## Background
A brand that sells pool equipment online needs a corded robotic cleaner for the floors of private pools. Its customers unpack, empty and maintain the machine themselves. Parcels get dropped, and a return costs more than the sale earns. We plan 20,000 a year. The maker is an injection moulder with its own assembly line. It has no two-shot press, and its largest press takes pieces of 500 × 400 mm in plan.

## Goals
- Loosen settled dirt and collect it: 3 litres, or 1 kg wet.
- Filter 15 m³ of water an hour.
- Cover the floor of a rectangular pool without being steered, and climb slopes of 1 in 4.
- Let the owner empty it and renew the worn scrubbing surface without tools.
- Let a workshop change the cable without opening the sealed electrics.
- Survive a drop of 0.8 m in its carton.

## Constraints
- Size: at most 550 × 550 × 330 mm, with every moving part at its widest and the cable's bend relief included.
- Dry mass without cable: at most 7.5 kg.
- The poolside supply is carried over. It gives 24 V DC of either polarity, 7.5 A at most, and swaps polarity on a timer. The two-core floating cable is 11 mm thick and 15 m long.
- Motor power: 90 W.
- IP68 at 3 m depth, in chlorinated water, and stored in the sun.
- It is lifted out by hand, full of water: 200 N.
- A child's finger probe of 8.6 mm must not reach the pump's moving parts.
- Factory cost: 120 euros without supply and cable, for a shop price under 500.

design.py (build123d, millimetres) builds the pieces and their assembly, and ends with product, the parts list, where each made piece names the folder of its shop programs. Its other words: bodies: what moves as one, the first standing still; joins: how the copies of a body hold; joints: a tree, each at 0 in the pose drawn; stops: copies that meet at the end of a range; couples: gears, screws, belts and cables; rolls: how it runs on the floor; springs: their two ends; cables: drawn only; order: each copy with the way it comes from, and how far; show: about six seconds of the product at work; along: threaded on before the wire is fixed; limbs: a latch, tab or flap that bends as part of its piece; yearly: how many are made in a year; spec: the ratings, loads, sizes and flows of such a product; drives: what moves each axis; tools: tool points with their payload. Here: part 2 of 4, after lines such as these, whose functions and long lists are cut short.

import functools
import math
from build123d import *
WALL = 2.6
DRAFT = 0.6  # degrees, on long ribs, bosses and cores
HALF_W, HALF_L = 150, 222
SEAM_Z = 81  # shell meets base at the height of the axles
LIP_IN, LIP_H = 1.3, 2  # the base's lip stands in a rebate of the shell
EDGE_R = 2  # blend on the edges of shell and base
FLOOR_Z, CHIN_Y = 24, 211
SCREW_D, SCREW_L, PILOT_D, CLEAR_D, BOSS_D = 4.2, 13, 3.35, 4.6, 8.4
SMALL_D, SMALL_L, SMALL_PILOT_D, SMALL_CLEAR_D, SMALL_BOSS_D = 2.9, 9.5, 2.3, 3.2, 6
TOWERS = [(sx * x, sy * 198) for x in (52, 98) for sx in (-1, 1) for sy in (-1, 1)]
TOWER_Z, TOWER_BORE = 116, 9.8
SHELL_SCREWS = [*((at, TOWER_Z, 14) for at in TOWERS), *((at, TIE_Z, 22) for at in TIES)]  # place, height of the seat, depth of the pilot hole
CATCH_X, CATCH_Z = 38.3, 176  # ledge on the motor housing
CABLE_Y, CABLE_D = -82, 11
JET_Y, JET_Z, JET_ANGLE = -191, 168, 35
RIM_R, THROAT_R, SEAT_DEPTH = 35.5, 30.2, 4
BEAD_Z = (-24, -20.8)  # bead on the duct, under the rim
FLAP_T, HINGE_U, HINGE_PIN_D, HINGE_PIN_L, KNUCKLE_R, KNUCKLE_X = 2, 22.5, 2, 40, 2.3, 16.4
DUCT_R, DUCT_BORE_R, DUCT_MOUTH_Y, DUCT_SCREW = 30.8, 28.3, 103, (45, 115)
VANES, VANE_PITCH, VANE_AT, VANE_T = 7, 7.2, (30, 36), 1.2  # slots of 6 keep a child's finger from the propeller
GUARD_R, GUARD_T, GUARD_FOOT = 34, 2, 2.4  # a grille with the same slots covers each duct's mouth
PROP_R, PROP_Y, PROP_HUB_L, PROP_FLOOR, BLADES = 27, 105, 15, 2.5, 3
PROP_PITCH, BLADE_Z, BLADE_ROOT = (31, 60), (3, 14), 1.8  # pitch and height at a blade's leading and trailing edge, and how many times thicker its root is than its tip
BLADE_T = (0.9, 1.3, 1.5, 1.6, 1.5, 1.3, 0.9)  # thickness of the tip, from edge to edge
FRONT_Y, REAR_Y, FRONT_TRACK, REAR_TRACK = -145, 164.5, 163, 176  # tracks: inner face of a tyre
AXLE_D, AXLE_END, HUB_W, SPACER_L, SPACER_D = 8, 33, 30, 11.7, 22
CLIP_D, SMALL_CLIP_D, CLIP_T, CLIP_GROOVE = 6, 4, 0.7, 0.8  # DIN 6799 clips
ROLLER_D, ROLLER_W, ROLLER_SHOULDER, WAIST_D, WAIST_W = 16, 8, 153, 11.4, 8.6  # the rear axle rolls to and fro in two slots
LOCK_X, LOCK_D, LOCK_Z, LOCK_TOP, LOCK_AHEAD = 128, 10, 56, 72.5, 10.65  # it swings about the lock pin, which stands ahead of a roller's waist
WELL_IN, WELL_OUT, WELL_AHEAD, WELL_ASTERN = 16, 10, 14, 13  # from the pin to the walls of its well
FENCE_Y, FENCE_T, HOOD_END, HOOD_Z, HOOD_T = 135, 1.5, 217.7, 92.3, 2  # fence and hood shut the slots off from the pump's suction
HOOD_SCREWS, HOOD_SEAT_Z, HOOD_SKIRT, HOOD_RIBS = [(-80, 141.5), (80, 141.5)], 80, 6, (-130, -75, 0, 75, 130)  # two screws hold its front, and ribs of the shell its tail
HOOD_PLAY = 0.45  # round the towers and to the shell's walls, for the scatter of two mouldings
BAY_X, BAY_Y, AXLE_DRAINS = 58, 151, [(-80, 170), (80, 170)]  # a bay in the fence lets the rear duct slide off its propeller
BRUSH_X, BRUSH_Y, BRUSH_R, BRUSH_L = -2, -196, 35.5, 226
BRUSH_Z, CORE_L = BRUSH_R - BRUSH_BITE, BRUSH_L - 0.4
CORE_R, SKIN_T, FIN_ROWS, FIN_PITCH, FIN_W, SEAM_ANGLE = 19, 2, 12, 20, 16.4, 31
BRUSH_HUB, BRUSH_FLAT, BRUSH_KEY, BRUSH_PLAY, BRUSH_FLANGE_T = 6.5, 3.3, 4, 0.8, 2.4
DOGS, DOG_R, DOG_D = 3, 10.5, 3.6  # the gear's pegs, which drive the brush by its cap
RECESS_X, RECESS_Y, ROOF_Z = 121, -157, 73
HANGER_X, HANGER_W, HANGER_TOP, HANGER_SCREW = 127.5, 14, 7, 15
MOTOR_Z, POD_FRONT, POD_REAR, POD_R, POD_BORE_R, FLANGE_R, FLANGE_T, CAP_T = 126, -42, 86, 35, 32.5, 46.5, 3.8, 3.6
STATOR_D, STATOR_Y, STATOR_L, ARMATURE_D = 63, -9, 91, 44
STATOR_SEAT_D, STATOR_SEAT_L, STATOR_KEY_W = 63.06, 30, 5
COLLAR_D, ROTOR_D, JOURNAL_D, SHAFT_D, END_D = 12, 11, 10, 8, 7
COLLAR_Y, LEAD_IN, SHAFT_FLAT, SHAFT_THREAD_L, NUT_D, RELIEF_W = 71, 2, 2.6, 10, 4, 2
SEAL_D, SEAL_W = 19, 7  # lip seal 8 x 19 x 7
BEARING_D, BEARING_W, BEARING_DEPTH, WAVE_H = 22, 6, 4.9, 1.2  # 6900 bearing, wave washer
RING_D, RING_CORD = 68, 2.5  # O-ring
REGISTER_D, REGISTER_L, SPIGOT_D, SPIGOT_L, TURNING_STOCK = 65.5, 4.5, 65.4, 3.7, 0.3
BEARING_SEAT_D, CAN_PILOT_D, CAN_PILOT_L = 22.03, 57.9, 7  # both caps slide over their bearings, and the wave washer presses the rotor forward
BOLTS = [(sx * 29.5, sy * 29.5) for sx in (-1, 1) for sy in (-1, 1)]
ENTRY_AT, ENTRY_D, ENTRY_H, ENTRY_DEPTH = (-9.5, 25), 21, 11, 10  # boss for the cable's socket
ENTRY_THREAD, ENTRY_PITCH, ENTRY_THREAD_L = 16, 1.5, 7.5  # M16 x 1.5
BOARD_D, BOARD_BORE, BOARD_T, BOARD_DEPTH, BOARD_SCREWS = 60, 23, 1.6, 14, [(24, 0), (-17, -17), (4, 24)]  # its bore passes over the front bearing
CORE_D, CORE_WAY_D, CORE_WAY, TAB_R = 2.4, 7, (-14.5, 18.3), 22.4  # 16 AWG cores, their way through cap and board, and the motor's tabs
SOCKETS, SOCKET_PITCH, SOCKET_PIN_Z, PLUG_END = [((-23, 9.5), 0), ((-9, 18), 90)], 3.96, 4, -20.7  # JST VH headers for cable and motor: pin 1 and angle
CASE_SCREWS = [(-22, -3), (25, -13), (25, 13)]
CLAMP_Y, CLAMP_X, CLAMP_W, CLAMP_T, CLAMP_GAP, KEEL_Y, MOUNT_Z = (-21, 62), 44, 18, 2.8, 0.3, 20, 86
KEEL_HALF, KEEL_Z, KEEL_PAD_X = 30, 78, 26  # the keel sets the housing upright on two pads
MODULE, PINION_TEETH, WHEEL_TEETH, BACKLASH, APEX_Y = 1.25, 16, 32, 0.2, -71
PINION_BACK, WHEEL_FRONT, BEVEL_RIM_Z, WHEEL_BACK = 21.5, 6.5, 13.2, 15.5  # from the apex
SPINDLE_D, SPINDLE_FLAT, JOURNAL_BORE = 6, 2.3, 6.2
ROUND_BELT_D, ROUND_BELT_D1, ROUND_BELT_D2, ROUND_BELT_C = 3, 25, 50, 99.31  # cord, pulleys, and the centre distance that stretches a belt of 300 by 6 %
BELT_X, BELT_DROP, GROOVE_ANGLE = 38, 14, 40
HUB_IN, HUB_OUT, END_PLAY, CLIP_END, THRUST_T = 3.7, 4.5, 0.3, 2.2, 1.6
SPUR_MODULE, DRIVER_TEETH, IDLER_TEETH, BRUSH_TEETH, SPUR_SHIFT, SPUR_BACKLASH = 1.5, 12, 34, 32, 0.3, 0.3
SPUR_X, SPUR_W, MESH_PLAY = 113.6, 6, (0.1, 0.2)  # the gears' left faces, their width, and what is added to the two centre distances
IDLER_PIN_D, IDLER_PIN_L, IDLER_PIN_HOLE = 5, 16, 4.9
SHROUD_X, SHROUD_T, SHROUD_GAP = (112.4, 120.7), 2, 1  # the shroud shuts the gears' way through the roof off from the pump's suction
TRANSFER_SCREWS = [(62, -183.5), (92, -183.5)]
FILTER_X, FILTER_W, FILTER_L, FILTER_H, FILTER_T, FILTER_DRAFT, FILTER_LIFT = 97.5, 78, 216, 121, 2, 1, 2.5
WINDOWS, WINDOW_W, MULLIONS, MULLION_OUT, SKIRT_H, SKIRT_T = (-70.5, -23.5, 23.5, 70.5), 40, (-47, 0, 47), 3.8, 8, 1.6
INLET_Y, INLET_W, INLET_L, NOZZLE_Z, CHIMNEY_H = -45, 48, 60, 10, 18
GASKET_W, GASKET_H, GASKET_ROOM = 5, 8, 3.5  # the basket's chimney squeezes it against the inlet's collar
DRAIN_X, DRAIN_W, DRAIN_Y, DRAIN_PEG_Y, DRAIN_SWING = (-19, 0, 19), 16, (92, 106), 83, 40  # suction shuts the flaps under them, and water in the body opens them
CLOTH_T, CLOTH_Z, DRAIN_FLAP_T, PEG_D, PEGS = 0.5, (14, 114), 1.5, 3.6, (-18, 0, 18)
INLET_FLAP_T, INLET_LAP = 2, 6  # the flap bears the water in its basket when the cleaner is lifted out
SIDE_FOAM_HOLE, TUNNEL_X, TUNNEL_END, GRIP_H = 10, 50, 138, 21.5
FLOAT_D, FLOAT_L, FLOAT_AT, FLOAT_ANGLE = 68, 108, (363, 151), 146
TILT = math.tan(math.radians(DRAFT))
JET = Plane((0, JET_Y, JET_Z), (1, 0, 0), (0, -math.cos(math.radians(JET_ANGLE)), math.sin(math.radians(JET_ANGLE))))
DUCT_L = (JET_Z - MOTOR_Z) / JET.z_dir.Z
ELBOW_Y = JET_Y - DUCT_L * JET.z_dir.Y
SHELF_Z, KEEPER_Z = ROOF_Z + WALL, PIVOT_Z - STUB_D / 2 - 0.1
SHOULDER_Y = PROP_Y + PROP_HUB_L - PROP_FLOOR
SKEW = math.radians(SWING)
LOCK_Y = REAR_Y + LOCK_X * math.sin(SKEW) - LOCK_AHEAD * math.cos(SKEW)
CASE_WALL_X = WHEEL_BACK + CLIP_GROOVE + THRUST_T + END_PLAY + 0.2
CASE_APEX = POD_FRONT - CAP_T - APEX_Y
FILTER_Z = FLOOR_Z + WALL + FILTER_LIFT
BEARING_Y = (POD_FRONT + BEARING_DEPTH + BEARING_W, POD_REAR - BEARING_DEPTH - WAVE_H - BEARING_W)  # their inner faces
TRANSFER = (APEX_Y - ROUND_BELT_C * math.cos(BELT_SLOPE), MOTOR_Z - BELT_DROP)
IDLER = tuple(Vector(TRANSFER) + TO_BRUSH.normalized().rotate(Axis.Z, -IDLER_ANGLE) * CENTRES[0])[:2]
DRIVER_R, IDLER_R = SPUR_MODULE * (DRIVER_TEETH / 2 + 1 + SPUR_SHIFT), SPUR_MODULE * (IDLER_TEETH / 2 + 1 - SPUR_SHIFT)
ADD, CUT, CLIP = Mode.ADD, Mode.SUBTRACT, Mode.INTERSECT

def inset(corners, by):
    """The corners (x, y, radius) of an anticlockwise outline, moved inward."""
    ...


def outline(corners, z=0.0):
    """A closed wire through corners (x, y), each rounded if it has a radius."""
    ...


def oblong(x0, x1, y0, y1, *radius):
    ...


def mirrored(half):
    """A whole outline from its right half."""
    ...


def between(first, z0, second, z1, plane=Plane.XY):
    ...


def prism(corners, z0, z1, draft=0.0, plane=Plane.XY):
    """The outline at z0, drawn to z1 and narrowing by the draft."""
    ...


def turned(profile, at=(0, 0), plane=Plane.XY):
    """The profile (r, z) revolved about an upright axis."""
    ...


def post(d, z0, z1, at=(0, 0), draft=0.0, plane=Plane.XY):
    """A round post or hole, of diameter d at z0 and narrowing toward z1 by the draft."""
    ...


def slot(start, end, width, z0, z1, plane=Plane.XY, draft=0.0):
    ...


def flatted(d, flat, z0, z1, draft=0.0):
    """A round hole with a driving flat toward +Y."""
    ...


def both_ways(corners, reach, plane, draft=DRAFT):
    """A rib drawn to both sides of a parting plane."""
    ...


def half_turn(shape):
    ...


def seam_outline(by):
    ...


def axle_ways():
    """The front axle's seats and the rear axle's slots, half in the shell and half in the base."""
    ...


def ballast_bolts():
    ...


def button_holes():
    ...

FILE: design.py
def make_brush_skin():  # one half, which is buttoned on and renewed by hand; moulded curved, not wrapped from flat
    root, end = CORE_R + SKIN_T, BRUSH_L / 2
    fins = []
    for row in range(FIN_ROWS // 2):
        starts = [-end + k * FIN_PITCH for k in range(int(BRUSH_L / FIN_PITCH) + 1)]
        spans = [(x, min(x + FIN_W, end)) for x in starts]
        for x0, x1 in spans if row % 2 else [(-b, -a) for a, b in spans]:
            fin = between(oblong(x0, x1, -0.9, 0.9), root - 1, oblong(x0 + 0.15, x1 - 0.15, -0.6, 0.6), BRUSH_R)
            fins.append(fin.rotate(Axis.X, 90 - (row + 0.5) * 360 / FIN_ROWS))
    with BuildPart() as brush:
        with BuildSketch(Plane.YZ):
            Circle(root)
            Circle(CORE_R, mode=CUT)
        extrude(amount=end, both=True)
        split(bisect_by=Plane.XY.offset(0.3))
        add(fins)
        add(button_holes(), mode=CUT)
    return brush.part


CAP_HUB_L = HANGER_X - HANGER_W / 2 - BRUSH_PLAY + BRUSH_X - BRUSH_L / 2


def dog_places():
    return [tuple(Vector(DOG_R, 0).rotate(Axis.Z, 360 * k / DOGS))[:2] for k in range(DOGS)]


def make_brush_cap():
    """Flange, spigot and hub of a brush end; the brush lies below z = 0. Ends and roller slide on the axle, and the hangers keep them together."""
    inner, hub, out = CORE_R - 2 - 0.12, AXLE_D / 2 + 2.3, CORE_R + 3.5
    with BuildPart() as cap:
        add(turned([(0, -BRUSH_HUB), (hub, -BRUSH_HUB), (hub + 0.15, 0), (inner - 2, 0), (inner - 1.8, -6), (inner - 0.5, -6), (inner, -5), (inner, 0), (out, 0), (out, BRUSH_FLANGE_T, 0.8),
                    (hub + 0.15, BRUSH_FLANGE_T), (hub, CAP_HUB_L), (0, CAP_HUB_L)]))
        add([prism(oblong(0.1 - BRUSH_KEY / 2, BRUSH_KEY / 2 - 0.1, s * (CORE_R - 3), s * (CORE_R - 0.3)), -2.7, 1) for s in (-1, 1)])  # keys
        add([flatted(AXLE_D + 0.1, BRUSH_FLAT + 0.05, -10, 10), *(post(DOG_D + 0.15, 0, BRUSH_FLANGE_T, at) for at in dog_places())], mode=CUT)
    return cap.part


def brush_axle_sizes():
    """Half lengths to the shoulder and the end, and where the two flats end."""
    return HANGER_X - HANGER_W / 2 - BRUSH_PLAY - 0.2, HANGER_X + HANGER_W / 2, (BRUSH_X - BRUSH_L / 2 + BRUSH_HUB, BRUSH_X + BRUSH_L / 2 - BRUSH_HUB)


def make_brush_axle():
    shoulder, end, flats = brush_axle_sizes()
    half = [(0, end), (SPINDLE_D / 2 - 0.5, end), (SPINDLE_D / 2, end - 0.5), (SPINDLE_D / 2, shoulder), (AXLE_D / 2 - 0.5, shoulder), (AXLE_D / 2, shoulder - 0.5)]
    with BuildPart() as axle:
        add(turned(half + [(r, -z) for r, z in half[::-1]]))
        add([prism(oblong(-5, 5, BRUSH_FLAT, 5), z, math.copysign(end, z)) for z in flats], mode=CUT)
    return axle.part


def make_brush_hanger():
    r = JOURNAL_BORE / 2 + 2.3
    with BuildPart() as hanger:
        add(prism([(-r + 0.1, -r, r - 0.2), (r - 0.1, -r, r - 0.2), (r + 0.1, HANGER_TOP - 2.6), (HANGER_SCREW + 6, HANGER_TOP - 2.6), (HANGER_SCREW + 6, HANGER_TOP),
                   (-r - 0.15, HANGER_TOP)], -10, 10, plane=Plane.YZ))
        add(prism(oblong(-HANGER_W / 2, HANGER_W / 2, -20, 40), HANGER_TOP, -10, DRAFT), mode=CLIP)
        add([post(JOURNAL_BORE, -10, 10, plane=Plane.YZ), post(CLEAR_D, 0, 10, (0, HANGER_SCREW))], mode=CUT)
    return hanger.part


# ==== Base
def tub(depth):
    """The base's outer form, or the room in it."""
    lean, r = (HALF_L - CHIN_Y) / (SEAM_Z - FLOOR_Z), () if depth else (EDGE_R,)
    return between(oblong(-HALF_W + 1 + depth, HALF_W - 1 - depth, -CHIN_Y + depth * (1 - lean), CHIN_Y - depth * (1 - lean), *r), FLOOR_Z + depth,
                   oblong(-HALF_W + depth, HALF_W - depth, -HALF_L + depth * (1 - lean), HALF_L - depth * (1 - lean), *r), SEAM_Z + depth)


def towers():
    """Each hollow tower, up which a screw goes into the shell or the hood: its place and the height of its top."""
    return [*((at, z) for at, z, _ in SHELL_SCREWS), *((at, HOOD_SEAT_Z) for at in HOOD_SCREWS)]


def tunnel(grow):
    """What the floor is raised over: brush recess, motor tunnel, pockets for the hangers and the lock pin, and screw towers."""
    half = [(RECESS_X, -240, 5), (RECESS_X, RECESS_Y, 3), (TUNNEL_X, RECESS_Y, 6), (TUNNEL_X, TUNNEL_END, 6)]
    pockets = [oblong(s * HANGER_X - HANGER_W / 2 - 0.8, s * HANGER_X + HANGER_W / 2 + 0.8, BRUSH_Y - 7, BRUSH_Y + HANGER_SCREW + 8, 1) for s in (-1, 1)]
    wells = [oblong(*sorted((s * (LOCK_X - WELL_IN), s * (LOCK_X + WELL_OUT))), LOCK_Y - WELL_AHEAD, LOCK_Y + WELL_ASTERN, 4) for s in (-1, 1)]
    return [prism(inset(mirrored(half), -grow), ROOF_Z + grow, 15, -1), *(prism(inset(p, -grow), BRUSH_Z + HANGER_TOP + grow, 15, -1) for p in pockets),
            *(prism(inset(well, -grow), LOCK_Z + grow, 15, -1) for well in wells),
            *(post(TOWER_BORE + 2 * grow, top - WALL + grow, 15, at, -DRAFT) for at, top in towers())]


def inlet_outline(side, grow=0.0):
    return inset(oblong(side * FILTER_X - INLET_W / 2, side * FILTER_X + INLET_W / 2, side * INLET_Y - INLET_L / 2, side * INLET_Y + INLET_L / 2, 4), -grow)


def base_bosses():
    """Each screw boss on the raised floor: its place and the height of its top."""
    ducts = [((sx * DUCT_SCREW[0], sy * DUCT_SCREW[1]), MOUNT_Z + DUCT_SCREW[0] * TILT) for sx in (-1, 1) for sy in (-1, 1)]
    return [*(((s * CLAMP_X, y), MOUNT_Z) for s in (-1, 1) for y in CLAMP_Y), *((at, MOUNT_Z) for at in TRANSFER_SCREWS), *ducts]


def fence_line(ahead, end):
    """The right half of the fence, so far ahead of its middle."""
    return [(BAY_X - ahead, BAY_Y - ahead), (BAY_X - ahead, FENCE_Y - ahead), (end, FENCE_Y - ahead)]


def make_base():
    floor, middle, hanger_z = FLOOR_Z + WALL, FLOOR_Z + WALL / 2, BRUSH_Z + HANGER_TOP
    hangers, locks = [(s * HANGER_X, BRUSH_Y + HANGER_SCREW) for s in (-1, 1)], [(s * LOCK_X, LOCK_Y) for s in (-1, 1)]
    horn_y = LOCK_Y + (LOCK_AHEAD + WAIST_D / 2 + 0.2) / math.cos(SKEW)
    horn = [(LOCK_Y, middle), (horn_y + 20, middle), (horn_y + 20, HOOD_Z), (horn_y + 0.14, HOOD_Z), (horn_y - 0.06, LOCK_TOP - 0.5), (LOCK_Y, LOCK_TOP - 0.5)]
    fence = mirrored([(HALF_W - 2, middle), (HALF_W - 2, SEAM_Z - 0.5), (HALF_W - WALL - 0.1, SEAM_Z - 0.5), (HALF_W - WALL - 0.5, HOOD_Z)])
    collar = prism(chimney_outline(GASKET_ROOM), middle, floor + GASKET_H + 1, DRAFT).cut(prism(chimney_outline(GASKET_ROOM + 1.8), middle, 40, -DRAFT)).moved(Pos(FILTER_X, 0))
    with BuildPart() as saddles:
        add([prism(oblong(-28, 28, y - 1.2, y + 1.2), ROOF_Z + 1, 104, DRAFT) for y in CLAMP_Y])
        add(post(2 * POD_R, -100, 100, (0, MOTOR_Z), plane=Plane.XZ), mode=CUT)
    with BuildPart() as base:
        add(tub(0))
        fillet(base.edges().group_by(Axis.Z)[0], EDGE_R - 0.5)
        add(prism(seam_outline(LIP_IN), SEAM_Z, SEAM_Z + LIP_H))
        add(tub(WALL), mode=CUT)
        add([t & prism(oblong(-HALF_W, HALF_W, -HALF_L, HALF_L), FLOOR_Z + 1, 200) for t in tunnel(WALL)[1:]])
        add(tunnel(WALL)[0] & tub(1))
        add([turned([(BOSS_D / 2 + 0.25, z), (TOWER_BORE / 2 + WALL, z), (TOWER_BORE / 2 + WALL - 0.6, z + 2), (BOSS_D / 2 + 0.7, z + 2)], at) for at, z, _ in SHELL_SCREWS])
        add([post(LOCK_D + 4.6, LOCK_TOP, LOCK_Z + 1, at, -1) for at in locks])
        add([prism(horn, x - 3, x + 3, plane=Plane.YZ) & prism(oblong(x - 1, x + 1, LOCK_Y, horn_y + 12), HOOD_Z, middle, -0.55) for x, _ in locks])  # stops behind the rollers' waists
        add(prism(fence, 0, -HALF_L, plane=Plane.XZ) & prism(mirrored(fence_line(FENCE_T / 2, 170) + fence_line(-FENCE_T / 2, 170)[::-1]), HOOD_Z, middle, -0.55))
        add([*tunnel(0), *(post(8, FLOOR_Z, floor, at) for at in AXLE_DRAINS)], mode=CUT)  # the room behind the fence drains by itself
        add(saddles.part.solids())
        add([post(BOSS_D, top, ROOF_Z + 1, at, -DRAFT) for at, top in base_bosses()])
        add([post(BOSS_D, hanger_z + 14, hanger_z + 1, at, -DRAFT) for at in hangers])
        add([prism(oblong(-KEEL_HALF, KEEL_HALF, KEEL_Y + s * 2.7 - 0.9, KEEL_Y + s * 2.7 + 0.9), ROOF_Z + 1, KEEL_Z + 5, DRAFT) for s in (-1, 1)])  # slot and pads for the motor's keel
        add([prism(oblong(s * KEEL_PAD_X - 0.9, s * KEEL_PAD_X + 0.9, KEEL_Y - 2.5, KEEL_Y + 2.5), ROOF_Z + 1, KEEL_Z + KEEL_PAD_X * TILT - 0.1) for s in (-1, 1)])
        add([collar, half_turn(collar)])
        for side in (-1, 1):
            add(prism(inlet_outline(side, 2.2), middle, NOZZLE_Z, 1))  # inlet nozzle
            add([prism([(side * x, z) for x, z in ((141, middle), (HALF_W - 2, middle), (HALF_W - 2, SEAM_Z), (HALF_W - WALL, SEAM_Z), (HALF_W - WALL - 0.5, SEAM_Z + 4), (143, SEAM_Z + 4))],
                       -y - 2, -y + 2, plane=Plane.XZ) & prism(oblong(-170, 170, y - 1.1, y + 1.1), middle, 90, 0.5) for y in (-80, 0, 80)])  # ribs that guide the shell
            add([prism(oblong(side * FILTER_X - 12, side * FILTER_X + 12, y - 0.9, y + 0.9), middle, floor + 7, 1) for y in (0.6 - FILTER_L / 2, FILTER_L / 2 - 0.6)])  # stops and rests for a basket
            add([prism(oblong(side * FILTER_X + x - 0.9, side * FILTER_X + x + 0.9, y - 6, y + 6), middle, FILTER_Z) for x in (-31, 31) for y in (-95, 95)])
            add([prism(oblong(side * FILTER_X + x - DRAIN_W / 2, side * FILTER_X + x + DRAIN_W / 2, *DRAIN_Y, 3), FLOOR_Z, floor) for x in DRAIN_X], mode=CUT)
            add([peg(DRAIN_FLAP_T).moved(Pos(side * FILTER_X + x, DRAIN_PEG_Y, FLOOR_Z) * Rot(180, 0, 0)) for x in PEGS])
        add(prism(oblong(-160, 160, FRONT_Y - AXLE_D / 2 - 0.15, FRONT_Y + AXLE_D / 2 + 0.15), SEAM_Z, SEAM_Z + LIP_H), mode=CUT)  # the lip stops at the front axle
        add([*inlet_holes(), *axle_ways(), idler_way(), *(post(4.8, FLOOR_Z, floor, at) for at in ballast_bolts())], mode=CUT)
        add([post(LOCK_D, LOCK_Z - 1, SEAM_Z, at) for at in locks], mode=CUT)  # the pin in the left hole makes it turn the other way
        add([post(PILOT_D, top, ROOF_Z + 1.5, at, DRAFT) for at, top in base_bosses()], mode=CUT)
        add([*(post(PILOT_D, hanger_z, hanger_z + 12, at, DRAFT) for at in hangers), *(post(CLEAR_D, top - 5, top + 1, at) for at, top in towers())], mode=CUT)
    return base.part


def make_axle_hood():
    """It lies on the fence and the two stops, at z = 0; its skirt hangs behind the fence."""
    half, seat = HALF_W - WALL - HOOD_PLAY, HOOD_SEAT_Z - HOOD_Z
    behind, tower = -FENCE_T / 2 - 0.15, TOWER_BORE + 2 * WALL + 2 * (TOWER_Z - HOOD_Z) * TILT
    with BuildPart() as hood:
        add(prism([(x, y, 1) for x, y in mirrored([*fence_line(FENCE_T / 2 + 0.4, half), (half, HOOD_END)])], 0, HOOD_T))
        add(prism(mirrored(fence_line(behind, half - 4) + fence_line(behind - 1.5, half - 4)[::-1]), 0, -HOOD_SKIRT, DRAFT))
        add([post(BOSS_D, 0, seat, at, DRAFT) for at in HOOD_SCREWS])
        add([*(post(PILOT_D, seat, 0.4, at, DRAFT) for at in HOOD_SCREWS), *(post(tower + 2 * HOOD_PLAY, 0, HOOD_T, at) for at in TOWERS if at[1] > 0)], mode=CUT)
    return hood.part


def inlet_holes():
    return [prism(inlet_outline(side), FLOOR_Z + WALL / 2, z, -DRAFT) for side in (-1, 1) for z in (5, FLOOR_Z + WALL)]


def idler_way():
    reach = IDLER_R + SHROUD_GAP
    return prism(oblong(SHROUD_X[0], SHROUD_X[1] - 0.1, IDLER[0] - reach, IDLER[0] + reach, 1), ROOF_Z - 1, SHELF_Z + 1)


def drain_flap_outline():
    half = DRAIN_X[-1] + DRAIN_W / 2 + 4
    return oblong(-half, half, DRAIN_PEG_Y - 5, DRAIN_Y[1] + 4, 4)


def make_drain_flap():
    return make_flap(drain_flap_outline(), DRAIN_PEG_Y, DRAIN_FLAP_T)


# ==== Motor pod (the housing lies along Y, a cap seats at z = 0 and faces +Z)
def pod_bores():
    """The housing's bore as moulded, from its front and from its rear, which meet at the stator's shoulder; a notch there takes the stator's key."""
    seat, end = STATOR_SEAT_D / 2, STATOR_Y + STATOR_SEAT_L
    front = [(0, POD_FRONT - 9), (POD_BORE_R, POD_FRONT - 9), (POD_BORE_R, POD_FRONT), (POD_BORE_R - 0.35, STATOR_Y - 2.4), (seat - 1.8, STATOR_Y - 2.4), (seat - 1.8, STATOR_Y), (0, STATOR_Y)]
    rear = [(0, STATOR_Y), (seat - 0.45, STATOR_Y), (seat - 0.15, end), (seat + 0.3, end + 1.5), (POD_BORE_R, POD_REAR), (POD_BORE_R, POD_REAR + 9), (0, POD_REAR + 9)]
    notch = prism(oblong(-STATOR_KEY_W / 2 - 0.2, STATOR_KEY_W / 2 + 0.2, STATOR_Y - 4, STATOR_Y), 0.2 - seat, -20)
    front, rear = (turned([(r, -y) for r, y in profile], plane=Plane.XZ) for profile in (front, rear))
    return front.fuse(notch), rear


def bolt_holes(y0, y1):
    return [post(4.5, -y0, -y1, at, plane=Plane.XZ) for at in BOLTS]


def make_motor_housing(bored=True):
    catch_z, keel_z, extra = CATCH_Z - MOTOR_Z, KEEL_Z - MOTOR_Z, BOLTS[-1][0] * TILT
    with BuildPart() as housing:
        add(post(2 * POD_R, -POD_FRONT, -POD_REAR, plane=Plane.XZ))
        for face, way in ((POD_FRONT, 1), (POD_REAR, -1)):
            back = [(-50, face + way * (FLANGE_T + extra - 50 * TILT)), (0, face + way * (FLANGE_T + extra)), (50, face + way * (FLANGE_T + extra - 50 * TILT))]
            add(post(2 * FLANGE_R, -face, -face - way * 6, plane=Plane.XZ) & prism([(50, face), (-50, face), *back], -50, 50))
            for z in (side * BOLTS[-1][1] + rib for side in (-1, 1) for rib in (-4.3, 4.3)):  # ribs that hold the nuts
                add(both_ways(oblong(*sorted((face + way, face + way * (FLANGE_T + 3.4))), z - 1, z + 1), math.sqrt((FLANGE_R - 1) ** 2 - z * z) - 1, Plane.YZ))
        add(both_ways(oblong(-1.5, 1.5, 10, catch_z + 1), 30, Plane.YZ))  # web under the latches' ledge
        add(both_ways(oblong(-11, 11, catch_z, catch_z + 3.4), CATCH_X, Plane.YZ))
        add(both_ways(oblong(KEEL_Y - 1.5, KEEL_Y + 1.5, keel_z, -10), KEEL_HALF, Plane.YZ))
        add([*pod_bores(), *bolt_holes(POD_FRONT - 1, POD_FRONT + 6), *bolt_holes(POD_REAR + 1, POD_REAR - 6)], mode=CUT)
        if bored:
            register = [(0, 0), (REGISTER_D / 2 + 0.4, 0), (REGISTER_D / 2, -0.4), (REGISTER_D / 2, -REGISTER_L), (0, -REGISTER_L)]
            add([turned(register, plane=Plane((0, face, 0), z_dir=(0, way, 0))) for face, way in ((POD_FRONT, -1), (POD_REAR, 1))], mode=CUT)
            add(post(STATOR_SEAT_D, -STATOR_Y, -STATOR_Y - STATOR_SEAT_L - 2, plane=Plane.XZ), mode=CUT)
    return housing.part


def cap_plate(stock):
    """stock: what the mould leaves on the bearing seat and the spigot, to be turned off."""
    groove, web, low = RING_D / 2 - 0.1, CAP_T - SEAL_W, -BEARING_DEPTH - WAVE_H - BEARING_W
    seal, seat, spigot = SEAL_D / 2 - 0.02, BEARING_SEAT_D / 2 - stock, SPIGOT_D / 2 + stock
    hub, inside = BEARING_D / 2 + 2.2, SPIGOT_D / 2 - 2
    with BuildPart() as cap:
        add(turned([(seal + 0.4, CAP_T), (seal, CAP_T - 0.8), (seal, web), (7.5, web), (7.5, -BEARING_DEPTH), (seat, -BEARING_DEPTH), (seat, low + 0.6), (seat + 0.4, low),
                    (hub, low), (hub + 0.2, 0), (inside - 0.1, 0), (inside, -SPIGOT_L), (spigot - 0.5, -SPIGOT_L), (spigot, 0.8 - SPIGOT_L), (spigot, 0), (groove, 0),
                    (groove, 0.78 * RING_CORD), (groove + 3.3, 0.78 * RING_CORD), (groove + 3.3, 0), (FLANGE_R, 0), (FLANGE_R - 0.05, CAP_T, 0.8)]))
        with BuildSketch():
            with Locations(*BOLTS):
                Circle(4.5 / 2)
        extrude(amount=CAP_T, mode=CUT)
    return cap.part


def make_rear_cap(stock=0.0):
    pilot, end = CAN_PILOT_D / 2, -CAN_PILOT_L
    bore, top = SEAL_D / 2 + 0.5, DUCT_MOUTH_Y - GUARD_T - 1 - POD_REAR
    lean = (top - CAP_T) * TILT
    with BuildPart() as cap:
        add(cap_plate(stock))
        add(turned([(pilot - 2.1, 1), (pilot - 2, end), (pilot + stock - 0.5, end), (pilot + stock, end + 0.8), (pilot + stock, -SPIGOT_L - 0.1), (pilot + 0.5, -SPIGOT_L - 0.1),
                    (pilot + 0.55, 1)]))  # centres the stator's can on the bearing
        add(turned([(bore, CAP_T), (bore + 1.8, CAP_T), (bore + 1.8 - lean, top), (bore + lean, top)]))  # sleeve that keeps fingers off the shaft; the seal passes through it
    return cap.part


def entry_hole(stock):
    """The hole for the socket, tapped or as moulded, with the way for its leads."""
    top, drill, way = CAP_T + ENTRY_H, (ENTRY_THREAD - ENTRY_PITCH) / 2, CORE_WAY_D / 2
    floor, thread = top - ENTRY_DEPTH, top - ENTRY_THREAD_L
    wall = [(drill - stock, floor), (drill - stock / 2, top)] if stock else [(drill, floor), (drill, thread), (ENTRY_THREAD / 2, thread), (ENTRY_THREAD / 2, top)]
    return turned([(0, -1), (way, -1), (way, floor - (drill - way) * math.tan(math.radians(31))), *wall, (0, top)], ENTRY_AT)


def make_front_cap(stock=0.0):
    with BuildPart() as cap:
        add(cap_plate(stock))
        add(turned([(10.6, CAP_T), (12.5, CAP_T), (12.5, CAP_T + 1.5), (12.1, CAP_T + 2), (10.7, CAP_T + 2)]))  # pilot for the gear case
        add([post(SMALL_BOSS_D, -BOARD_DEPTH, 1, at, -DRAFT) for at in BOARD_SCREWS])
        add([post(SMALL_BOSS_D, -7, 1, at, -DRAFT) for at in CASE_SCREWS])
        add(post(ENTRY_D, CAP_T + ENTRY_H, CAP_T - 1, ENTRY_AT, -DRAFT))
        add(entry_hole(stock), mode=CUT)
        add([post(SMALL_PILOT_D, -BOARD_DEPTH, -0.5, at, DRAFT) for at in BOARD_SCREWS], mode=CUT)
        add([post(SMALL_PILOT_D, CAP_T, -5, at, DRAFT) for at in CASE_SCREWS], mode=CUT)
    return cap.part

def make_sensor_board():
    with BuildPart() as board:
        with BuildSketch():
            Circle(BOARD_D / 2)
            Circle(BOARD_BORE / 2, mode=CUT)
            with Locations(*[(x, -y) for x, y in BOARD_SCREWS]):
                Circle(SMALL_CLEAR_D / 2, mode=CUT)
            with Locations((CORE_WAY[0], -CORE_WAY[1])):
                Circle(CORE_WAY_D / 2, mode=CUT)
            with Locations(*[Pos(*at) * Rot(0, 0, angle) * Pos(x, 0) for at, angle in SOCKETS for x in (0, SOCKET_PITCH)]):
                Circle(1.7 / 2, mode=CUT)
        extrude(amount=BOARD_T)
    return board.part


def motor_shaft_flats():
    """Where the flats end: at the pinion's back, and just ahead of the rear propeller."""
    return APEX_Y + PINION_BACK, PROP_Y - 1


def motor_shaft_steps(side):
    """The outline (r, distance from the middle) of the front or the rear half, from the end of its thinnest length to the collar."""
    bearing, cap = abs(BEARING_Y[side > 0]), CAP_T + (POD_REAR if side > 0 else -POD_FRONT)
    journal, track = bearing + BEARING_W + 0.8, cap + 1
    steps = [(END_D / 2 - 0.5, SHOULDER_Y), (END_D / 2, SHOULDER_Y - 1), (END_D / 2, track + LEAD_IN), (SHAFT_D / 2, track), (SHAFT_D / 2, journal),
             (JOURNAL_D / 2 - 0.4, journal), (JOURNAL_D / 2, journal - 0.7), (JOURNAL_D / 2, bearing)]
    if side > 0:
        return [*steps, (COLLAR_D / 2, bearing)]
    return [*steps, (JOURNAL_D / 2, bearing - 0.5), (ROTOR_D / 2, bearing - 2), (ROTOR_D / 2, -COLLAR_Y), (COLLAR_D / 2, -COLLAR_Y)]


def make_motor_shaft():
    end, crest, relief = SHOULDER_Y + SHAFT_THREAD_L, NUT_D / 2, SHOULDER_Y + RELIEF_W
    stub = [(0, end), (crest - 0.5, end), (crest, end - 0.5), (crest, relief), (crest - 0.5, relief), (crest - 0.5, SHOULDER_Y)]  # M4 ends
    with BuildPart() as shaft:
        add(turned(stub + motor_shaft_steps(1) + [(r, -z) for r, z in (stub + motor_shaft_steps(-1))[::-1]]))
        add([prism(oblong(-5, 5, SHAFT_FLAT, 5), z, math.copysign(end, z)) for z in motor_shaft_flats()], mode=CUT)
    return shaft.part


def helicoid(sections):
    """A twisted blade through radial sections (r, height over its middle). Its pitch grows along the chord, so it meets the water at a small angle and doesn't stall."""
    (low, high), (first, last), steps = BLADE_Z, PROP_PITCH, len(sections) - 1
    rise, angle, wires = (high - low) / steps, 0, []
    for k, corners in enumerate(sections):
        wires.append(outline(corners).moved(Pos(0, 0, low + k * rise) * Rot(0, 0, angle) * Plane.XZ.location))
        angle += 360 * rise / (first + (last - first) * (k + 0.5) / steps)
    return Solid.make_loft(wires)


def make_propeller():
    hub = END_D / 2 + 2.4
    blade = helicoid([[(hub - 1, -BLADE_ROOT * t / 2), (PROP_R, -t / 2), (PROP_R, t / 2), (hub - 1, BLADE_ROOT * t / 2)] for t in BLADE_T])
    with BuildPart() as propeller:
        add(post(2 * hub + 0.3, 0, PROP_HUB_L, draft=DRAFT))
        add([blade.rotate(Axis.Z, 360 * k / BLADES) for k in range(BLADES)])
        add([flatted(END_D + 0.3, SHAFT_FLAT + 0.15, 0, PROP_HUB_L - PROP_FLOOR, DRAFT), post(4.3, 0, PROP_HUB_L)], mode=CUT)
    return propeller.part


def clamp_bow(grow, low):
    r, drop = POD_R + grow, MOTOR_Z - low
    foot = r + drop * 2 * TILT
    bow = Wire([Edge.make_line((foot, -drop), (r, 0)), Edge.make_three_point_arc((r, 0), (0, r), (-r, 0)), Edge.make_line((-r, 0), (-foot, -drop)), Edge.make_line((-foot, -drop), (foot, -drop))])
    return Solid.extrude(Face(bow), (0, 0, 30)).moved(Plane.XZ.offset(-15).location)


def clamp_width():
    return prism(oblong(-60, 60, -CLAMP_W / 2, CLAMP_W / 2), MOUNT_Z - MOTOR_Z, 45, 3)


def make_motor_clamp():
    """Its feet stand clear of their bosses, so that the screws draw it down on the housing."""
    low = MOUNT_Z + CLAMP_GAP - MOTOR_Z
    with BuildPart() as clamp:
        add(clamp_bow(CLAMP_T, MOUNT_Z + CLAMP_GAP))
        add(prism(oblong(-CLAMP_X - 6, CLAMP_X + 6, -CLAMP_W, CLAMP_W), low, low + WALL))
        add(clamp_width(), mode=CLIP)
        add([clamp_bow(0, MOUNT_Z - 1), *(post(CLEAR_D, low, low + WALL, (s * CLAMP_X, 0)) for s in (-1, 1))], mode=CUT)
    return clamp.part


# ==== Ducts (the front one, with its elbow at the origin)
def duct_legs(straight, sloping):
    """Two turned profiles, the one toward the motor and the one toward the outlet, mitred at the elbow."""
    mitre = (JET.z_dir - Vector(0, 1, 0)).normalized()
    level, rising = turned(straight, plane=Plane(origin=(0, 0, 0), x_dir=(1, 0, 0), z_dir=(0, 1, 0))), turned(sloping, plane=Plane(origin=(0, 0, 0), x_dir=(1, 0, 0), z_dir=JET.z_dir))
    return [level.split(Plane(origin=(0, 0, 0), z_dir=mitre), Keep.BOTTOM), rising.split(Plane(origin=(0, 0, 0), z_dir=mitre), Keep.TOP)]


def duct_bore(grow=0.0):
    mouth, end, r = -ELBOW_Y - DUCT_MOUTH_Y, DUCT_L - SEAT_DEPTH, DUCT_BORE_R + grow
    return duct_legs([(0, -15), (r, -15), (r, mouth - 5, 6), (DUCT_R + 0.9, mouth), (DUCT_R + 0.9, mouth + 1), (0, mouth + 1)], [(0, -15), (r, -15), (r, end + 1), (0, end + 1)])


def knuckle_way():
    """A notch in the duct's end for the flap's knuckle."""
    notch = oblong(-KNUCKLE_X - 0.4, KNUCKLE_X + 0.4, HINGE_U - 8, HINGE_U + KNUCKLE_R + 0.2)
    return prism(notch, DUCT_L - SEAT_DEPTH - KNUCKLE_R + 0.7, DUCT_L - SEAT_DEPTH + 1, plane=Plane(origin=(0, 0, 0), x_dir=(1, 0, 0), z_dir=JET.z_dir))


def duct_tongue(grow):
    """The tongue of the weld on the right half, or the rebate for it."""
    near, far = DUCT_BORE_R + 0.03 - 3 * grow, DUCT_BORE_R + 1 + grow
    mouth, end, lean = -ELBOW_Y - DUCT_MOUTH_Y - 8 + 2 * grow, DUCT_L - SEAT_DEPTH - 3 + 2 * grow, math.tan(math.radians(JET_ANGLE / 2))
    line = lambda r: [Vector(mouth, r), Vector(r * lean, r), Vector(JET.z_dir.Y, JET.z_dir.Z) * end + Vector(JET.y_dir.Y, JET.y_dir.Z) * r]
    return [prism([(p.X, p.Y) for p in line(side * near) + line(side * far)[::-1]], 0, -1, plane=Plane.YZ) for side in (-1, 1)]


def make_duct_half(side):
    """Two halves are welded to a duct."""
    mouth, end, foot_y, foot_z = -ELBOW_Y - DUCT_MOUTH_Y, DUCT_L - SEAT_DEPTH, -ELBOW_Y - DUCT_SCREW[1], MOUNT_Z - MOTOR_Z
    low, high = (DUCT_L + z for z in BEAD_Z)
    across = Plane(origin=(0, 0, 0), x_dir=JET.y_dir, z_dir=(1, 0, 0))
    with BuildPart() as vanes:
        add([prism(oblong(u - VANE_T / 2, u + VANE_T / 2, *VANE_AT), 0, side * DUCT_R, -DRAFT, across) for u in (VANE_PITCH * (k - (VANES - 1) / 2) for k in range(VANES))])
        add(duct_bore(1)[1], mode=CLIP)
    bead = [(DUCT_R, low - 0.7), (DUCT_R + 1.1, low), (DUCT_R + 1.1, low + 0.8), (DUCT_R, high), (DUCT_R, end - 0.6), (DUCT_R - 0.4, end)]  # the bezel snaps over it
    with BuildPart() as duct:
        add(duct_legs([(0, -15), (DUCT_R, -15), (DUCT_R, mouth - 6), (DUCT_R + 2, mouth - 1.2), (DUCT_R + 1.2, mouth), (0, mouth)], [(0, -15), (DUCT_R, -15), *bead, (0, end)]))
        add(prism(oblong(foot_y - 7, foot_y + 7, foot_z, foot_z + WALL + 2 * DUCT_SCREW[0] * TILT), 0, side * (DUCT_SCREW[0] + 6), DRAFT, Plane.YZ))
        add(prism(oblong(foot_y - 1.3, foot_y + 1.3, foot_z + 1, -10), 0, side * 22, DRAFT, Plane.YZ))
        add([*duct_bore(), knuckle_way(), slot((side * DUCT_SCREW[0], foot_y), (side * 60, foot_y), CLEAR_D, foot_z - 1, foot_z + 5)], mode=CUT)
        split(bisect_by=Plane.YZ, keep=Keep.TOP if side > 0 else Keep.BOTTOM)
        add(vanes.part.solids())
        add(duct_tongue(0 if side > 0 else 0.1), mode=ADD if side > 0 else CUT)
    return duct.part


def make_duct_right():
    return make_duct_half(1)


def make_duct_left():
    return make_duct_half(-1)


GUARD_SEAT_Z = MOUNT_Z + WALL + DUCT_SCREW[0] * TILT + GUARD_FOOT - 2 * (DUCT_SCREW[1] - DUCT_MOUTH_Y) * TILT + 0.06


def make_intake_guard():
    """It lies on the front duct's mouth, at z = 0. It comes down over the shaft, and its feet go under the duct's screws."""
    (x, y), bar, way = DUCT_SCREW, VANE_T + 0.1, END_D / 2 + 0.4
    top = GUARD_SEAT_Z - MOTOR_Z + (y - DUCT_MOUTH_Y) * TILT - 0.03
    screw_z, low = y - DUCT_MOUTH_Y, top - GUARD_FOOT
    with BuildPart() as guard:
        with BuildSketch():
            Circle(GUARD_R)
            for side in (-1, 1):
                Polygon(*[(side * u, v) for u, v in ((16, -27), (x - 6, low), (x + 5.4, low), (x + 5.4, top + 1), (25, -20))][::side], align=None)
            Circle(GUARD_R - 3, mode=CUT)
            with BuildSketch(mode=Mode.PRIVATE) as grille:
                Circle(GUARD_R / 2 + bar / 2)
                Circle(GUARD_R / 2 - bar / 2, mode=CUT)
                with Locations(*[(side * (way + bar / 2 + k * VANE_PITCH), 0) for side in (-1, 1) for k in range(4)]):
                    Rectangle(bar, 2 * GUARD_R)
                Circle(GUARD_R - 1, mode=CLIP)
            add(grille.sketch)
            Rectangle(2 * way, 2 * GUARD_R, align=(Align.CENTER, Align.MAX), mode=CUT)
        extrude(amount=-GUARD_T)
        add([prism(oblong(side * x - 5.4, side * x + 5.4, low, top), 0, screw_z + 5, DRAFT) for side in (-1, 1)])
        add([slot((side * x, screw_z), (side * x, screw_z + 10), CLEAR_D, -top - 1, 1 - low, Plane.XZ) for side in (-1, 1)], mode=CUT)
    return guard.part


# ==== Brush drive
def bevel_teeth(teeth, mate, near, far, phase):
    """Spherical involute teeth, drawn from the apex at the origin along +Z; phase 0 puts a tooth toward +X."""
    cone, distance = math.atan2(teeth, mate), MODULE * math.hypot(teeth, mate) / 2
    base = math.asin(math.sin(cone) * math.cos(math.radians(20)))
    root, tip = cone - 1.25 * MODULE / distance, cone + MODULE / distance

    def unrolled(polar):
        roll = math.acos(min(math.cos(polar) / math.cos(base), 1))
        return roll / math.sin(base) - math.atan(math.tan(roll) / math.sin(base))

    def spot(polar, tooth, side):
        angle = (tooth + phase) * 2 * math.pi / teeth + side * ((math.pi - BACKLASH / MODULE) / (2 * teeth) + unrolled(cone) - unrolled(polar))
        return Vector(math.tan(polar) * math.cos(angle), math.tan(polar) * math.sin(angle), 1)

    def section(z):
        edges = []
        for k in range(teeth):
            up, down = ([spot(p, k, side) * z for p in (root, cone, tip)] for side in (-1, 1))
            edges += [Edge.make_three_point_arc(*up), Edge.make_line(up[2], down[2]), Edge.make_three_point_arc(*down[::-1]), Edge.make_line(down[0], spot(root, k + 1, -1) * z)]
        return Wire(edges)

    return Solid.make_loft([section(near), section(far)], ruled=True)


def make_pinion():
    out = MODULE * (PINION_TEETH / 2 + 0.9)
    with BuildPart() as pinion:
        add(bevel_teeth(PINION_TEETH, WHEEL_TEETH, 13, PINION_BACK + 1, 0))
        add(post(2 * out, PINION_BACK, 14, draft=1), mode=CLIP)
        add([flatted(END_D - 0.06, SHAFT_FLAT, 10, 25), turned([(5.4, PINION_BACK), (7.2, PINION_BACK), (6.7, PINION_BACK - 3), (5.5, PINION_BACK - 3)])], mode=CUT)
    return pinion.part


def make_bevel_wheel():
    out, hub = MODULE * (WHEEL_TEETH / 2 + 0.45), SPINDLE_D / 2 + 2.3
    blank = [(0, WHEEL_FRONT), (hub, WHEEL_FRONT), (hub + 0.1, 8.2), (13.5, 8.2), (14.6, 6), (out - 0.1, 6), (out, BEVEL_RIM_Z), (17.5, BEVEL_RIM_Z), (13, 10.6), (hub + 0.1, 10.6), (hub, WHEEL_BACK), (0, WHEEL_BACK)]
    with BuildPart() as wheel:
        add(bevel_teeth(WHEEL_TEETH, PINION_TEETH, 5.5, WHEEL_BACK + 1, 0.5))
        add(turned(blank), mode=CLIP)
        add(flatted(SPINDLE_D - 0.06, SPINDLE_FLAT, 0, 20), mode=CUT)
    return wheel.part


def case_room(grow):
    wide, side = MODULE * WHEEL_TEETH / 2 + 2.3, CASE_WALL_X
    corners = [(x, -y, r) for y, x, r in mirrored([(12.7, -12.7, 12), (12.7, 4.4, 4), (wide, 4.4, 2), (wide, side, 2)])]
    return prism(inset(corners, -grow), 0, CASE_APEX + wide + grow, DRAFT)


def case_bore(start):
    return post(JOURNAL_BORE, start, BELT_X, (0, CASE_APEX), plane=Plane.YZ)


def make_gear_case():
    with BuildPart() as case:
        add(case_room(2.2))
        add([prism(oblong(*sorted((x / 3, x + math.copysign(4.5, x))), y - 4.5, y + 4.5, 3), 0, 2.2) for x, y in CASE_SCREWS])  # ears
        add(post(JOURNAL_BORE + 4.4, BELT_X - HUB_IN - END_PLAY, CASE_WALL_X + 0.4, (0, CASE_APEX), -DRAFT, Plane.YZ))
        add([case_room(0), case_bore(WHEEL_BACK), post(END_D + 1, 0, 60), *(post(SMALL_CLEAR_D, 0, 3, at) for at in CASE_SCREWS)], mode=CUT)
    return case.part


OUTER_FLAT, SHROUD_START, SHROUD_END = HUB_IN + HUB_OUT + CLIP_END, SHROUD_X[0] - SHROUD_T, SHROUD_X[1] + SHROUD_T
# A shaft's two ends, and at each the length of its flat and the depth to the far side of its clip's groove
SPINDLES = {"gear": (WHEEL_FRONT, BELT_X + HUB_OUT + CLIP_END, (WHEEL_BACK - WHEEL_FRONT, OUTER_FLAT), (WHEEL_BACK + CLIP_GROOVE - WHEEL_FRONT, CLIP_END)),
            "transfer": (BELT_X - HUB_OUT - CLIP_END, SHROUD_END + END_PLAY + CLIP_END, (OUTER_FLAT, SHROUD_END + END_PLAY + CLIP_END - SHROUD_X[0] - END_PLAY), (CLIP_END, CLIP_END))}


def make_spindle(start, end, flats, grooves):
    length = end - start
    with BuildPart() as spindle:
        Cylinder(SPINDLE_D / 2, length, align=(Align.CENTER, Align.CENTER, Align.MIN))
        chamfer(spindle.edges().filter_by(GeomType.CIRCLE), 0.5)
        add([prism(oblong(-5, 5, SPINDLE_FLAT, 5), z0, z1) for z0, z1 in ((0, flats[0]), (length - flats[1], length))], mode=CUT)
        add([turned(oblong(SMALL_CLIP_D / 2, SPINDLE_D, z, z + CLIP_GROOVE)) for z in (grooves[0] - CLIP_GROOVE, length - grooves[1])], mode=CUT)
    return spindle.part


def make_gear_shaft():
    return make_spindle(*SPINDLES["gear"])


def make_transfer_shaft():
    return make_spindle(*SPINDLES["transfer"])


def belt_groove(pitch_d):
    """A vee in which the cord wedges, clear of its floor."""
    lean, out = math.radians(GROOVE_ANGLE / 2), pitch_d / 2 + ROUND_BELT_D / 2 + 0.3
    tip = pitch_d / 2 - ROUND_BELT_D / 2 / math.sin(lean)
    return turned([(tip, 0, 1), (out, (tip - out) * math.tan(lean)), (out, (out - tip) * math.tan(lean))])


def make_pulley(pitch_d):
    r, hub = pitch_d / 2, SPINDLE_D / 2 + 2.2
    half = [(r + 1.5, 3), (r - 3.9, 3), (r - 4, 1.2), (hub + 0.1, 1.2)]
    with BuildPart() as pulley:
        add(turned([(0, -HUB_IN), (hub, -HUB_IN), *((x, -z) for x, z in half[::-1]), *half, (hub, HUB_OUT), (0, HUB_OUT)]))
        add([belt_groove(pitch_d), flatted(SPINDLE_D - 0.06, SPINDLE_FLAT, -5, 5)], mode=CUT)
    return pulley.part


def make_small_pulley():
    return make_pulley(ROUND_BELT_D1)


def make_large_pulley():
    return make_pulley(ROUND_BELT_D2)


def spur_teeth(teeth, shift, thinner=0.0):
    """The involute outline of a spur gear, with a tooth toward +X; thinner moves it inward all round."""
    pitch = SPUR_MODULE * teeth / 2
    base, root, tip = pitch * math.cos(math.radians(20)), pitch + SPUR_MODULE * (shift - 1.25) - thinner, pitch + SPUR_MODULE * (shift + 1) - thinner
    thick = SPUR_MODULE * (math.pi / 2 + 2 * shift * math.tan(math.radians(20))) - SPUR_BACKLASH / 2 - 2.2 * thinner
    start = max(root, base)

    def unrolled(r):
        angle = math.acos(min(base / r, 1))
        return math.tan(angle) - angle

    def spot(r, tooth, side):
        return Vector(r, 0).rotate(Axis.Z, 360 * tooth / teeth + side * math.degrees(thick / (2 * pitch) + unrolled(pitch) - unrolled(r)))

    edges = []
    for k in range(teeth):
        up, down = ([spot(r, k, side) for r in (start, 0.55 * start + 0.45 * tip, tip)] for side in (-1, 1))
        gap = [down[0], *([spot(root, k, 1), spot(root, k + 1, -1)] if root < base else []), spot(start, k + 1, -1)]
        edges += [Edge.make_three_point_arc(*up), Edge.make_line(up[2], down[2]), Edge.make_three_point_arc(*down[::-1]), *map(Edge.make_line, gap, gap[1:])]
    return Wire(edges)


def spur_hub(d):
    """A hub that reaches both walls of the shroud; z = 0 is a gear's left face."""
    return post(d, SHROUD_X[0] + END_PLAY - SPUR_X, SHROUD_X[1] - END_PLAY - SPUR_X)


def make_transfer_gear():
    with BuildPart() as gear:
        extrude(Face(spur_teeth(DRIVER_TEETH, SPUR_SHIFT)), amount=SPUR_W, dir=(0, 0, 1))
        add(spur_hub(SPINDLE_D + 3.6))
        add([flatted(SPINDLE_D + 0.1, SPINDLE_FLAT + 0.05, -5, 10), turned([(4.9, 0), (6.3, 0), (6.2, SPUR_W / 2 + 0.8), (5, SPUR_W / 2 + 0.8)])], mode=CUT)
    return gear.part


def make_idler():
    """HDPE, which bears sand and runs well on the two acetal gears and on its steel pin."""
    hub, rim, web = IDLER_PIN_D / 2 + 2.3, IDLER_R - 2.25 * SPUR_MODULE - 2.2, SPUR_W / 2 - 1.2
    with BuildPart() as idler:
        add(Solid.make_loft([spur_teeth(IDLER_TEETH, -SPUR_SHIFT), spur_teeth(IDLER_TEETH, -SPUR_SHIFT, SPUR_W * TILT).moved(Pos(0, 0, SPUR_W))], ruled=True))
        add(spur_hub(2 * hub))
        add([turned([(hub, face), (rim, face), (rim - 0.1, floor), (hub + 0.1, floor)]) for face, floor in ((0, web), (SPUR_W, SPUR_W - web))], mode=CUT)
        add(post(IDLER_PIN_D + 0.2, -5, 10), mode=CUT)
    return idler.part


BRUSH_GEAR_X = BRUSH_X + BRUSH_L / 2 + BRUSH_FLANGE_T


def make_brush_gear():
    """It lies on the right cap's flange, at z = 0."""
    rim, web, end = SPUR_MODULE * (BRUSH_TEETH / 2 + SPUR_SHIFT - 1.25) - 2.2, CAP_HUB_L - BRUSH_FLANGE_T, HANGER_X - HANGER_W / 2 - BRUSH_PLAY - BRUSH_GEAR_X
    hub = AXLE_D / 2 + 2.2
    with BuildPart() as gear:
        extrude(Face(spur_teeth(BRUSH_TEETH, SPUR_SHIFT)), amount=SPUR_W, dir=(0, 0, 1))
        add([post(2 * rim, 0, web, draft=1), post(2 * rim, SPUR_W, web + 2.2, draft=1)], mode=CUT)
        add([post(2 * hub, web, end), *(post(DOG_D + 0.1, web, 0.2 - BRUSH_FLANGE_T, at, DRAFT) for at in dog_places())])
        add(flatted(AXLE_D + 0.1, BRUSH_FLAT + 0.05, 0, end), mode=CUT)
    return gear.part


BUSH_START, PIN_END, SHROUD_LOW = BELT_X + HUB_IN + END_PLAY, SHROUD_END + 2.6, SHELF_Z + 0.1 - TRANSFER[1]
PIN_AT = (IDLER[0] - TRANSFER[0], IDLER[1] - TRANSFER[1])


def shroud_outline(grow, low):
    """Round the two gears, seen along their axes."""
    front, top = PIN_AT[0] - IDLER_R - SHROUD_GAP, DRIVER_R + SHROUD_GAP
    knee, lean = PIN_AT[1] + (IDLER_R + SHROUD_GAP) * math.tan(math.pi / 8), (SHROUD_LOW - low) * TILT
    return inset([(front - 0.2 - lean, low), (top + 0.45 + lean, low), (top, top, top - 0.5), (front + top - knee, top, 15), (front, knee, IDLER_R)], -grow)


def shroud_room(low):
    top = DRIVER_R + SHROUD_GAP + 1
    walls = prism(oblong(*SHROUD_X, -60, 30), top, low, -DRAFT)
    return prism(shroud_outline(0, low), SHROUD_START - 2, SHROUD_END + 2, plane=Plane.YZ) & walls


def transfer_cores():
    """The pins that core the bushing from the left and from the right, and the hole for the idler's pin."""
    middle = (BUSH_START + SHROUD_X[0]) / 2
    left, right = (post(JOURNAL_BORE - 0.2, end, middle, draft=DRAFT, plane=Plane.YZ) for end in (BUSH_START, SHROUD_X[0] + 1))
    return [left, right, post(JOURNAL_BORE + 0.3, SHROUD_X[0] + 1, SHROUD_END, plane=Plane.YZ), post(IDLER_PIN_HOLE - 0.2, PIN_END, SHROUD_START, PIN_AT, DRAFT, Plane.YZ)]


def transfer_holes():
    return [post(CLEAR_D, MOUNT_Z - TRANSFER[1] - 1, MOUNT_Z - TRANSFER[1] + 4, (x, y - TRANSFER[0])) for x, y in TRANSFER_SCREWS]


def make_transfer_housing(cored=False):
    """The long bushing of the transfer shaft, which lies on the X axis, and the shroud, which stands on the roof. Bushing and pin hole are cored and then drilled."""
    low, length = MOUNT_Z - TRANSFER[1], SHROUD_START - BELT_X - 16
    foot = lambda thick, by: oblong(-19.5 + by, 4 - by, low, low + thick)
    drilled = [post(JOURNAL_BORE, BUSH_START, SHROUD_X[0] + 1, plane=Plane.YZ), post(IDLER_PIN_HOLE, SHROUD_START, PIN_END, PIN_AT, plane=Plane.YZ)]
    with BuildPart() as housing:
        add(prism(shroud_outline(SHROUD_T - 0.2, SHROUD_LOW), SHROUD_START, SHROUD_END, DRAFT, Plane.YZ))
        split(bisect_by=Plane.XY.offset(SHROUD_LOW))
        add([post(JOURNAL_BORE + 4.2, BUSH_START, SHROUD_START + 1, draft=-DRAFT, plane=Plane.YZ), post(IDLER_PIN_D + 4.4, PIN_END, SHROUD_END - 1, PIN_AT, plane=Plane.YZ)])
        add(between(foot(WALL + 0.3, 0), SHROUD_START, foot(WALL + 0.3 - length * TILT, length * TILT), SHROUD_START - length, Plane.YZ))
        add(prism(oblong(-1.4, 1.4, low + 0.5, 0), SHROUD_START, SHROUD_START - length, DRAFT, Plane.YZ))
        for hollow in (shroud_room(SHROUD_LOW - 1), *transfer_holes(), *transfer_cores(), *([] if cored else drilled)):
            add(hollow, mode=CUT)
    return housing.part


# ==== Filters (the right one, standing on z = 0)
FILTER_LEAN = math.tan(math.radians(FILTER_DRAFT))


def filter_outline(by=0.0):
    return inset(oblong(-FILTER_W / 2, FILTER_W / 2, -FILTER_L / 2, FILTER_L / 2, 9), by)


def basket_room(depth):
    return prism(filter_outline(depth), FILTER_H, depth, FILTER_DRAFT)


def chimney_outline(by=0.0):
    side = GASKET_ROOM + 2.2
    return inset(oblong(-INLET_W / 2 - side, INLET_W / 2 + side, INLET_Y - INLET_L / 2 - side, INLET_Y + INLET_L / 2 + 11, 4 + side), by)


def chimney(grow):
    return prism(chimney_outline(-grow), 0, CHIMNEY_H - FILTER_T + grow, 1)


def make_inlet_gasket():
    with BuildPart() as gasket:
        with BuildSketch():
            add(Face(outline(chimney_outline(GASKET_ROOM - GASKET_W))))
            add(Face(outline(chimney_outline(GASKET_ROOM))), mode=CUT)
        extrude(amount=GASKET_H)
    return gasket.part


def basket_windows():
    """The windows in the walls toward +X and +Y."""
    z0, z1, inner = CLOTH_Z[0] + 8, CLOTH_Z[1] - 7, FILTER_T + FILTER_H * FILTER_LEAN + 0.5
    side = [prism(oblong(y - WINDOW_W / 2, y + WINDOW_W / 2, z0, z1, 4), FILTER_W / 2 - inner, FILTER_W / 2 + 5, -1, Plane.YZ) for y in WINDOWS]
    return side, [prism(oblong(-20, 20, z0, z1, 4), -FILTER_L / 2 + inner, -FILTER_L / 2 - 20, -1, Plane.XZ)]


def peg(flap_t):
    """A rubber flap buttons over it."""
    r, neck = PEG_D / 2, flap_t + 0.1
    return turned([(0, -1), (r, -1), (r, neck), (r + 0.22, neck + 0.2), (r - 0.5, neck + 2.4), (0, neck + 2.4)])


PEG_Y = INLET_Y + INLET_L / 2 + 7.5


def make_filter_basket():
    """Ribs stiffen the long walls, and the lid's skirt holds their rim in; the pressure inside drives the barbs deeper."""
    windows, wall, catch = [w for wall in basket_windows() for w in wall], FILTER_W / 2, FILTER_H - 5
    ribs = [prism(oblong(y - 0.95, y + 0.95, 1, FILTER_H - SKIRT_H - 1), wall - 3, wall + MULLION_OUT, 1, Plane.YZ) for y in MULLIONS]
    barbs = [prism([(wall - 1, catch), (wall + 1, catch), (wall + 1, catch + 0.6), (wall - 0.1, catch + 2.6), (wall - 1, catch + 2.6)], y - 5, y + 5, plane=Plane.XZ) for y in WINDOWS]
    with BuildPart() as basket:
        add(basket_room(0))
        add([*ribs, *barbs, *map(half_turn, ribs + barbs)])
        add([basket_room(FILTER_T), *windows, *map(half_turn, windows)], mode=CUT)
        add(chimney(FILTER_T))
        add([chimney(0), prism(oblong(-INLET_W / 2, INLET_W / 2, INLET_Y - INLET_L / 2, INLET_Y + INLET_L / 2, 4), 10, 20)], mode=CUT)
        add(between(chimney_outline(-1.5), 0, chimney_outline(0.2), 1.7), mode=CUT)  # leads the gasket in
        add([peg(INLET_FLAP_T).moved(Pos(x, PEG_Y, CHIMNEY_H)) for x in PEGS])
    return basket.part


def lid_catches():
    """The windows for the basket's barbs, in the skirt toward +X."""
    return [prism(oblong(y - 5.5, y + 5.5, -5.1, -2), FILTER_W / 2, FILTER_W, plane=Plane.YZ) for y in WINDOWS]


def make_filter_lid():
    with BuildPart() as lid:
        add(prism(filter_outline(-SKIRT_T - 0.3), -SKIRT_H, FILTER_T, DRAFT))
        add(prism(filter_outline(-0.15), 0, -SKIRT_H, -DRAFT), mode=CUT)
        add(prism([(-45, 1), (45, 1), (35, GRIP_H, 5), (-35, GRIP_H, 5)], -2, 2, plane=Plane.YZ) & prism(oblong(-1.2, 1.2, -50, 50), 1, GRIP_H + 1, 1))  # the cleaner's lid keeps the basket on its gasket by this grip
        add([*lid_catches(), *map(half_turn, lid_catches())], mode=CUT)
    return lid.part


def cloth_outline(top_width):
    high = CLOTH_Z[1] - CLOTH_Z[0]
    return mirrored([(top_width / 2 - high * FILTER_LEAN, 0, 2), (top_width / 2, high, 2)])


def make_cloth(top_width):  # needled PP felt, which welds to the basket
    with BuildPart() as cloth:
        with BuildSketch():
            add(Face(outline(cloth_outline(top_width))))
        extrude(amount=CLOTH_T)
    return cloth.part


def make_side_cloth():
    return make_cloth(FILTER_L - 20)


def make_end_cloth():
    return make_cloth(FILTER_W - 20)


def inlet_flap_outline():
    return oblong(-INLET_W / 2 - INLET_LAP, INLET_W / 2 + INLET_LAP, INLET_Y - INLET_L / 2 - INLET_LAP, PEG_Y + 5, 4)


def make_flap(corners, peg_y, thick):
    with BuildPart() as flap:
        with BuildSketch():
            add(Face(outline(corners)))
            with Locations(*[(x, peg_y) for x in PEGS]):
                Circle(PEG_D / 2 - 0.2, mode=CUT)
        extrude(amount=thick)
    return flap.part


def make_inlet_flap():
    return make_flap(inlet_flap_outline(), PEG_Y, INLET_FLAP_T)


# ==== Float
def make_cable_float():
    r, half, bore = FLOAT_D / 2, FLOAT_L / 2, CABLE_D / 2
    with BuildPart() as barrel:
        with BuildSketch(Plane.XZ):
            with BuildLine():
                for side in (-1, 1):
                    Spline((r, 0), (r - 5, side * (half - 18)), (bore + 5, side * half), tangents=((0, side), (-1, 0.3 * side)))
                Polyline((bore + 5, half), (bore, half), (bore, -half), (bore + 5, -half))
            make_face()
        revolve(axis=Axis.Z)
    return barrel.part


# ==== Bought parts
def make_tapping_screw(d, length):
    head = 1.9 * d
    with BuildPart() as screw:
        add(turned([(0, -length), (0.1 * d, -length), (d / 2, 0.8 * d - length), (d / 2, 0), (head / 2, 0), (head / 2, 0.48 * d), (0.62 * d, 0.83 * d), (0, 0.83 * d)]))
        add([prism(oblong(-a * d, a * d, -b * d, b * d), 0.4 * d, d) for a, b in ((0.45, 0.1), (0.1, 0.45))], mode=CUT)
    return screw.part


def make_cap_bolt():
    with BuildPart() as bolt:
        add(turned([(0, -14), (1.6, -14), (2, -13.6), (2, 0), (4, 0), (4, 1.8), (2.6, 3.1), (0, 3.1)]))
        add([prism(oblong(-a, a, -b, b), 1.5, 4) for a, b in ((2, 0.45), (0.45, 2))], mode=CUT)
    return bolt.part


def make_lock_nut():
    with BuildPart() as nut:
        with BuildSketch():
            RegularPolygon(3.5, 6, major_radius=False)
        extrude(amount=3.2)
        add(turned([(0, 3.2), (3.3, 3.2), (2.8, 5), (0, 5)]))
        add(post(4, 0, 5), mode=CUT)
    return nut.part


def make_ring(bore, outside, thick):
    with BuildPart() as ring:
        with BuildSketch():
            Circle(outside / 2)
            Circle(bore / 2, mode=CUT)
        extrude(amount=thick)
    return ring.part
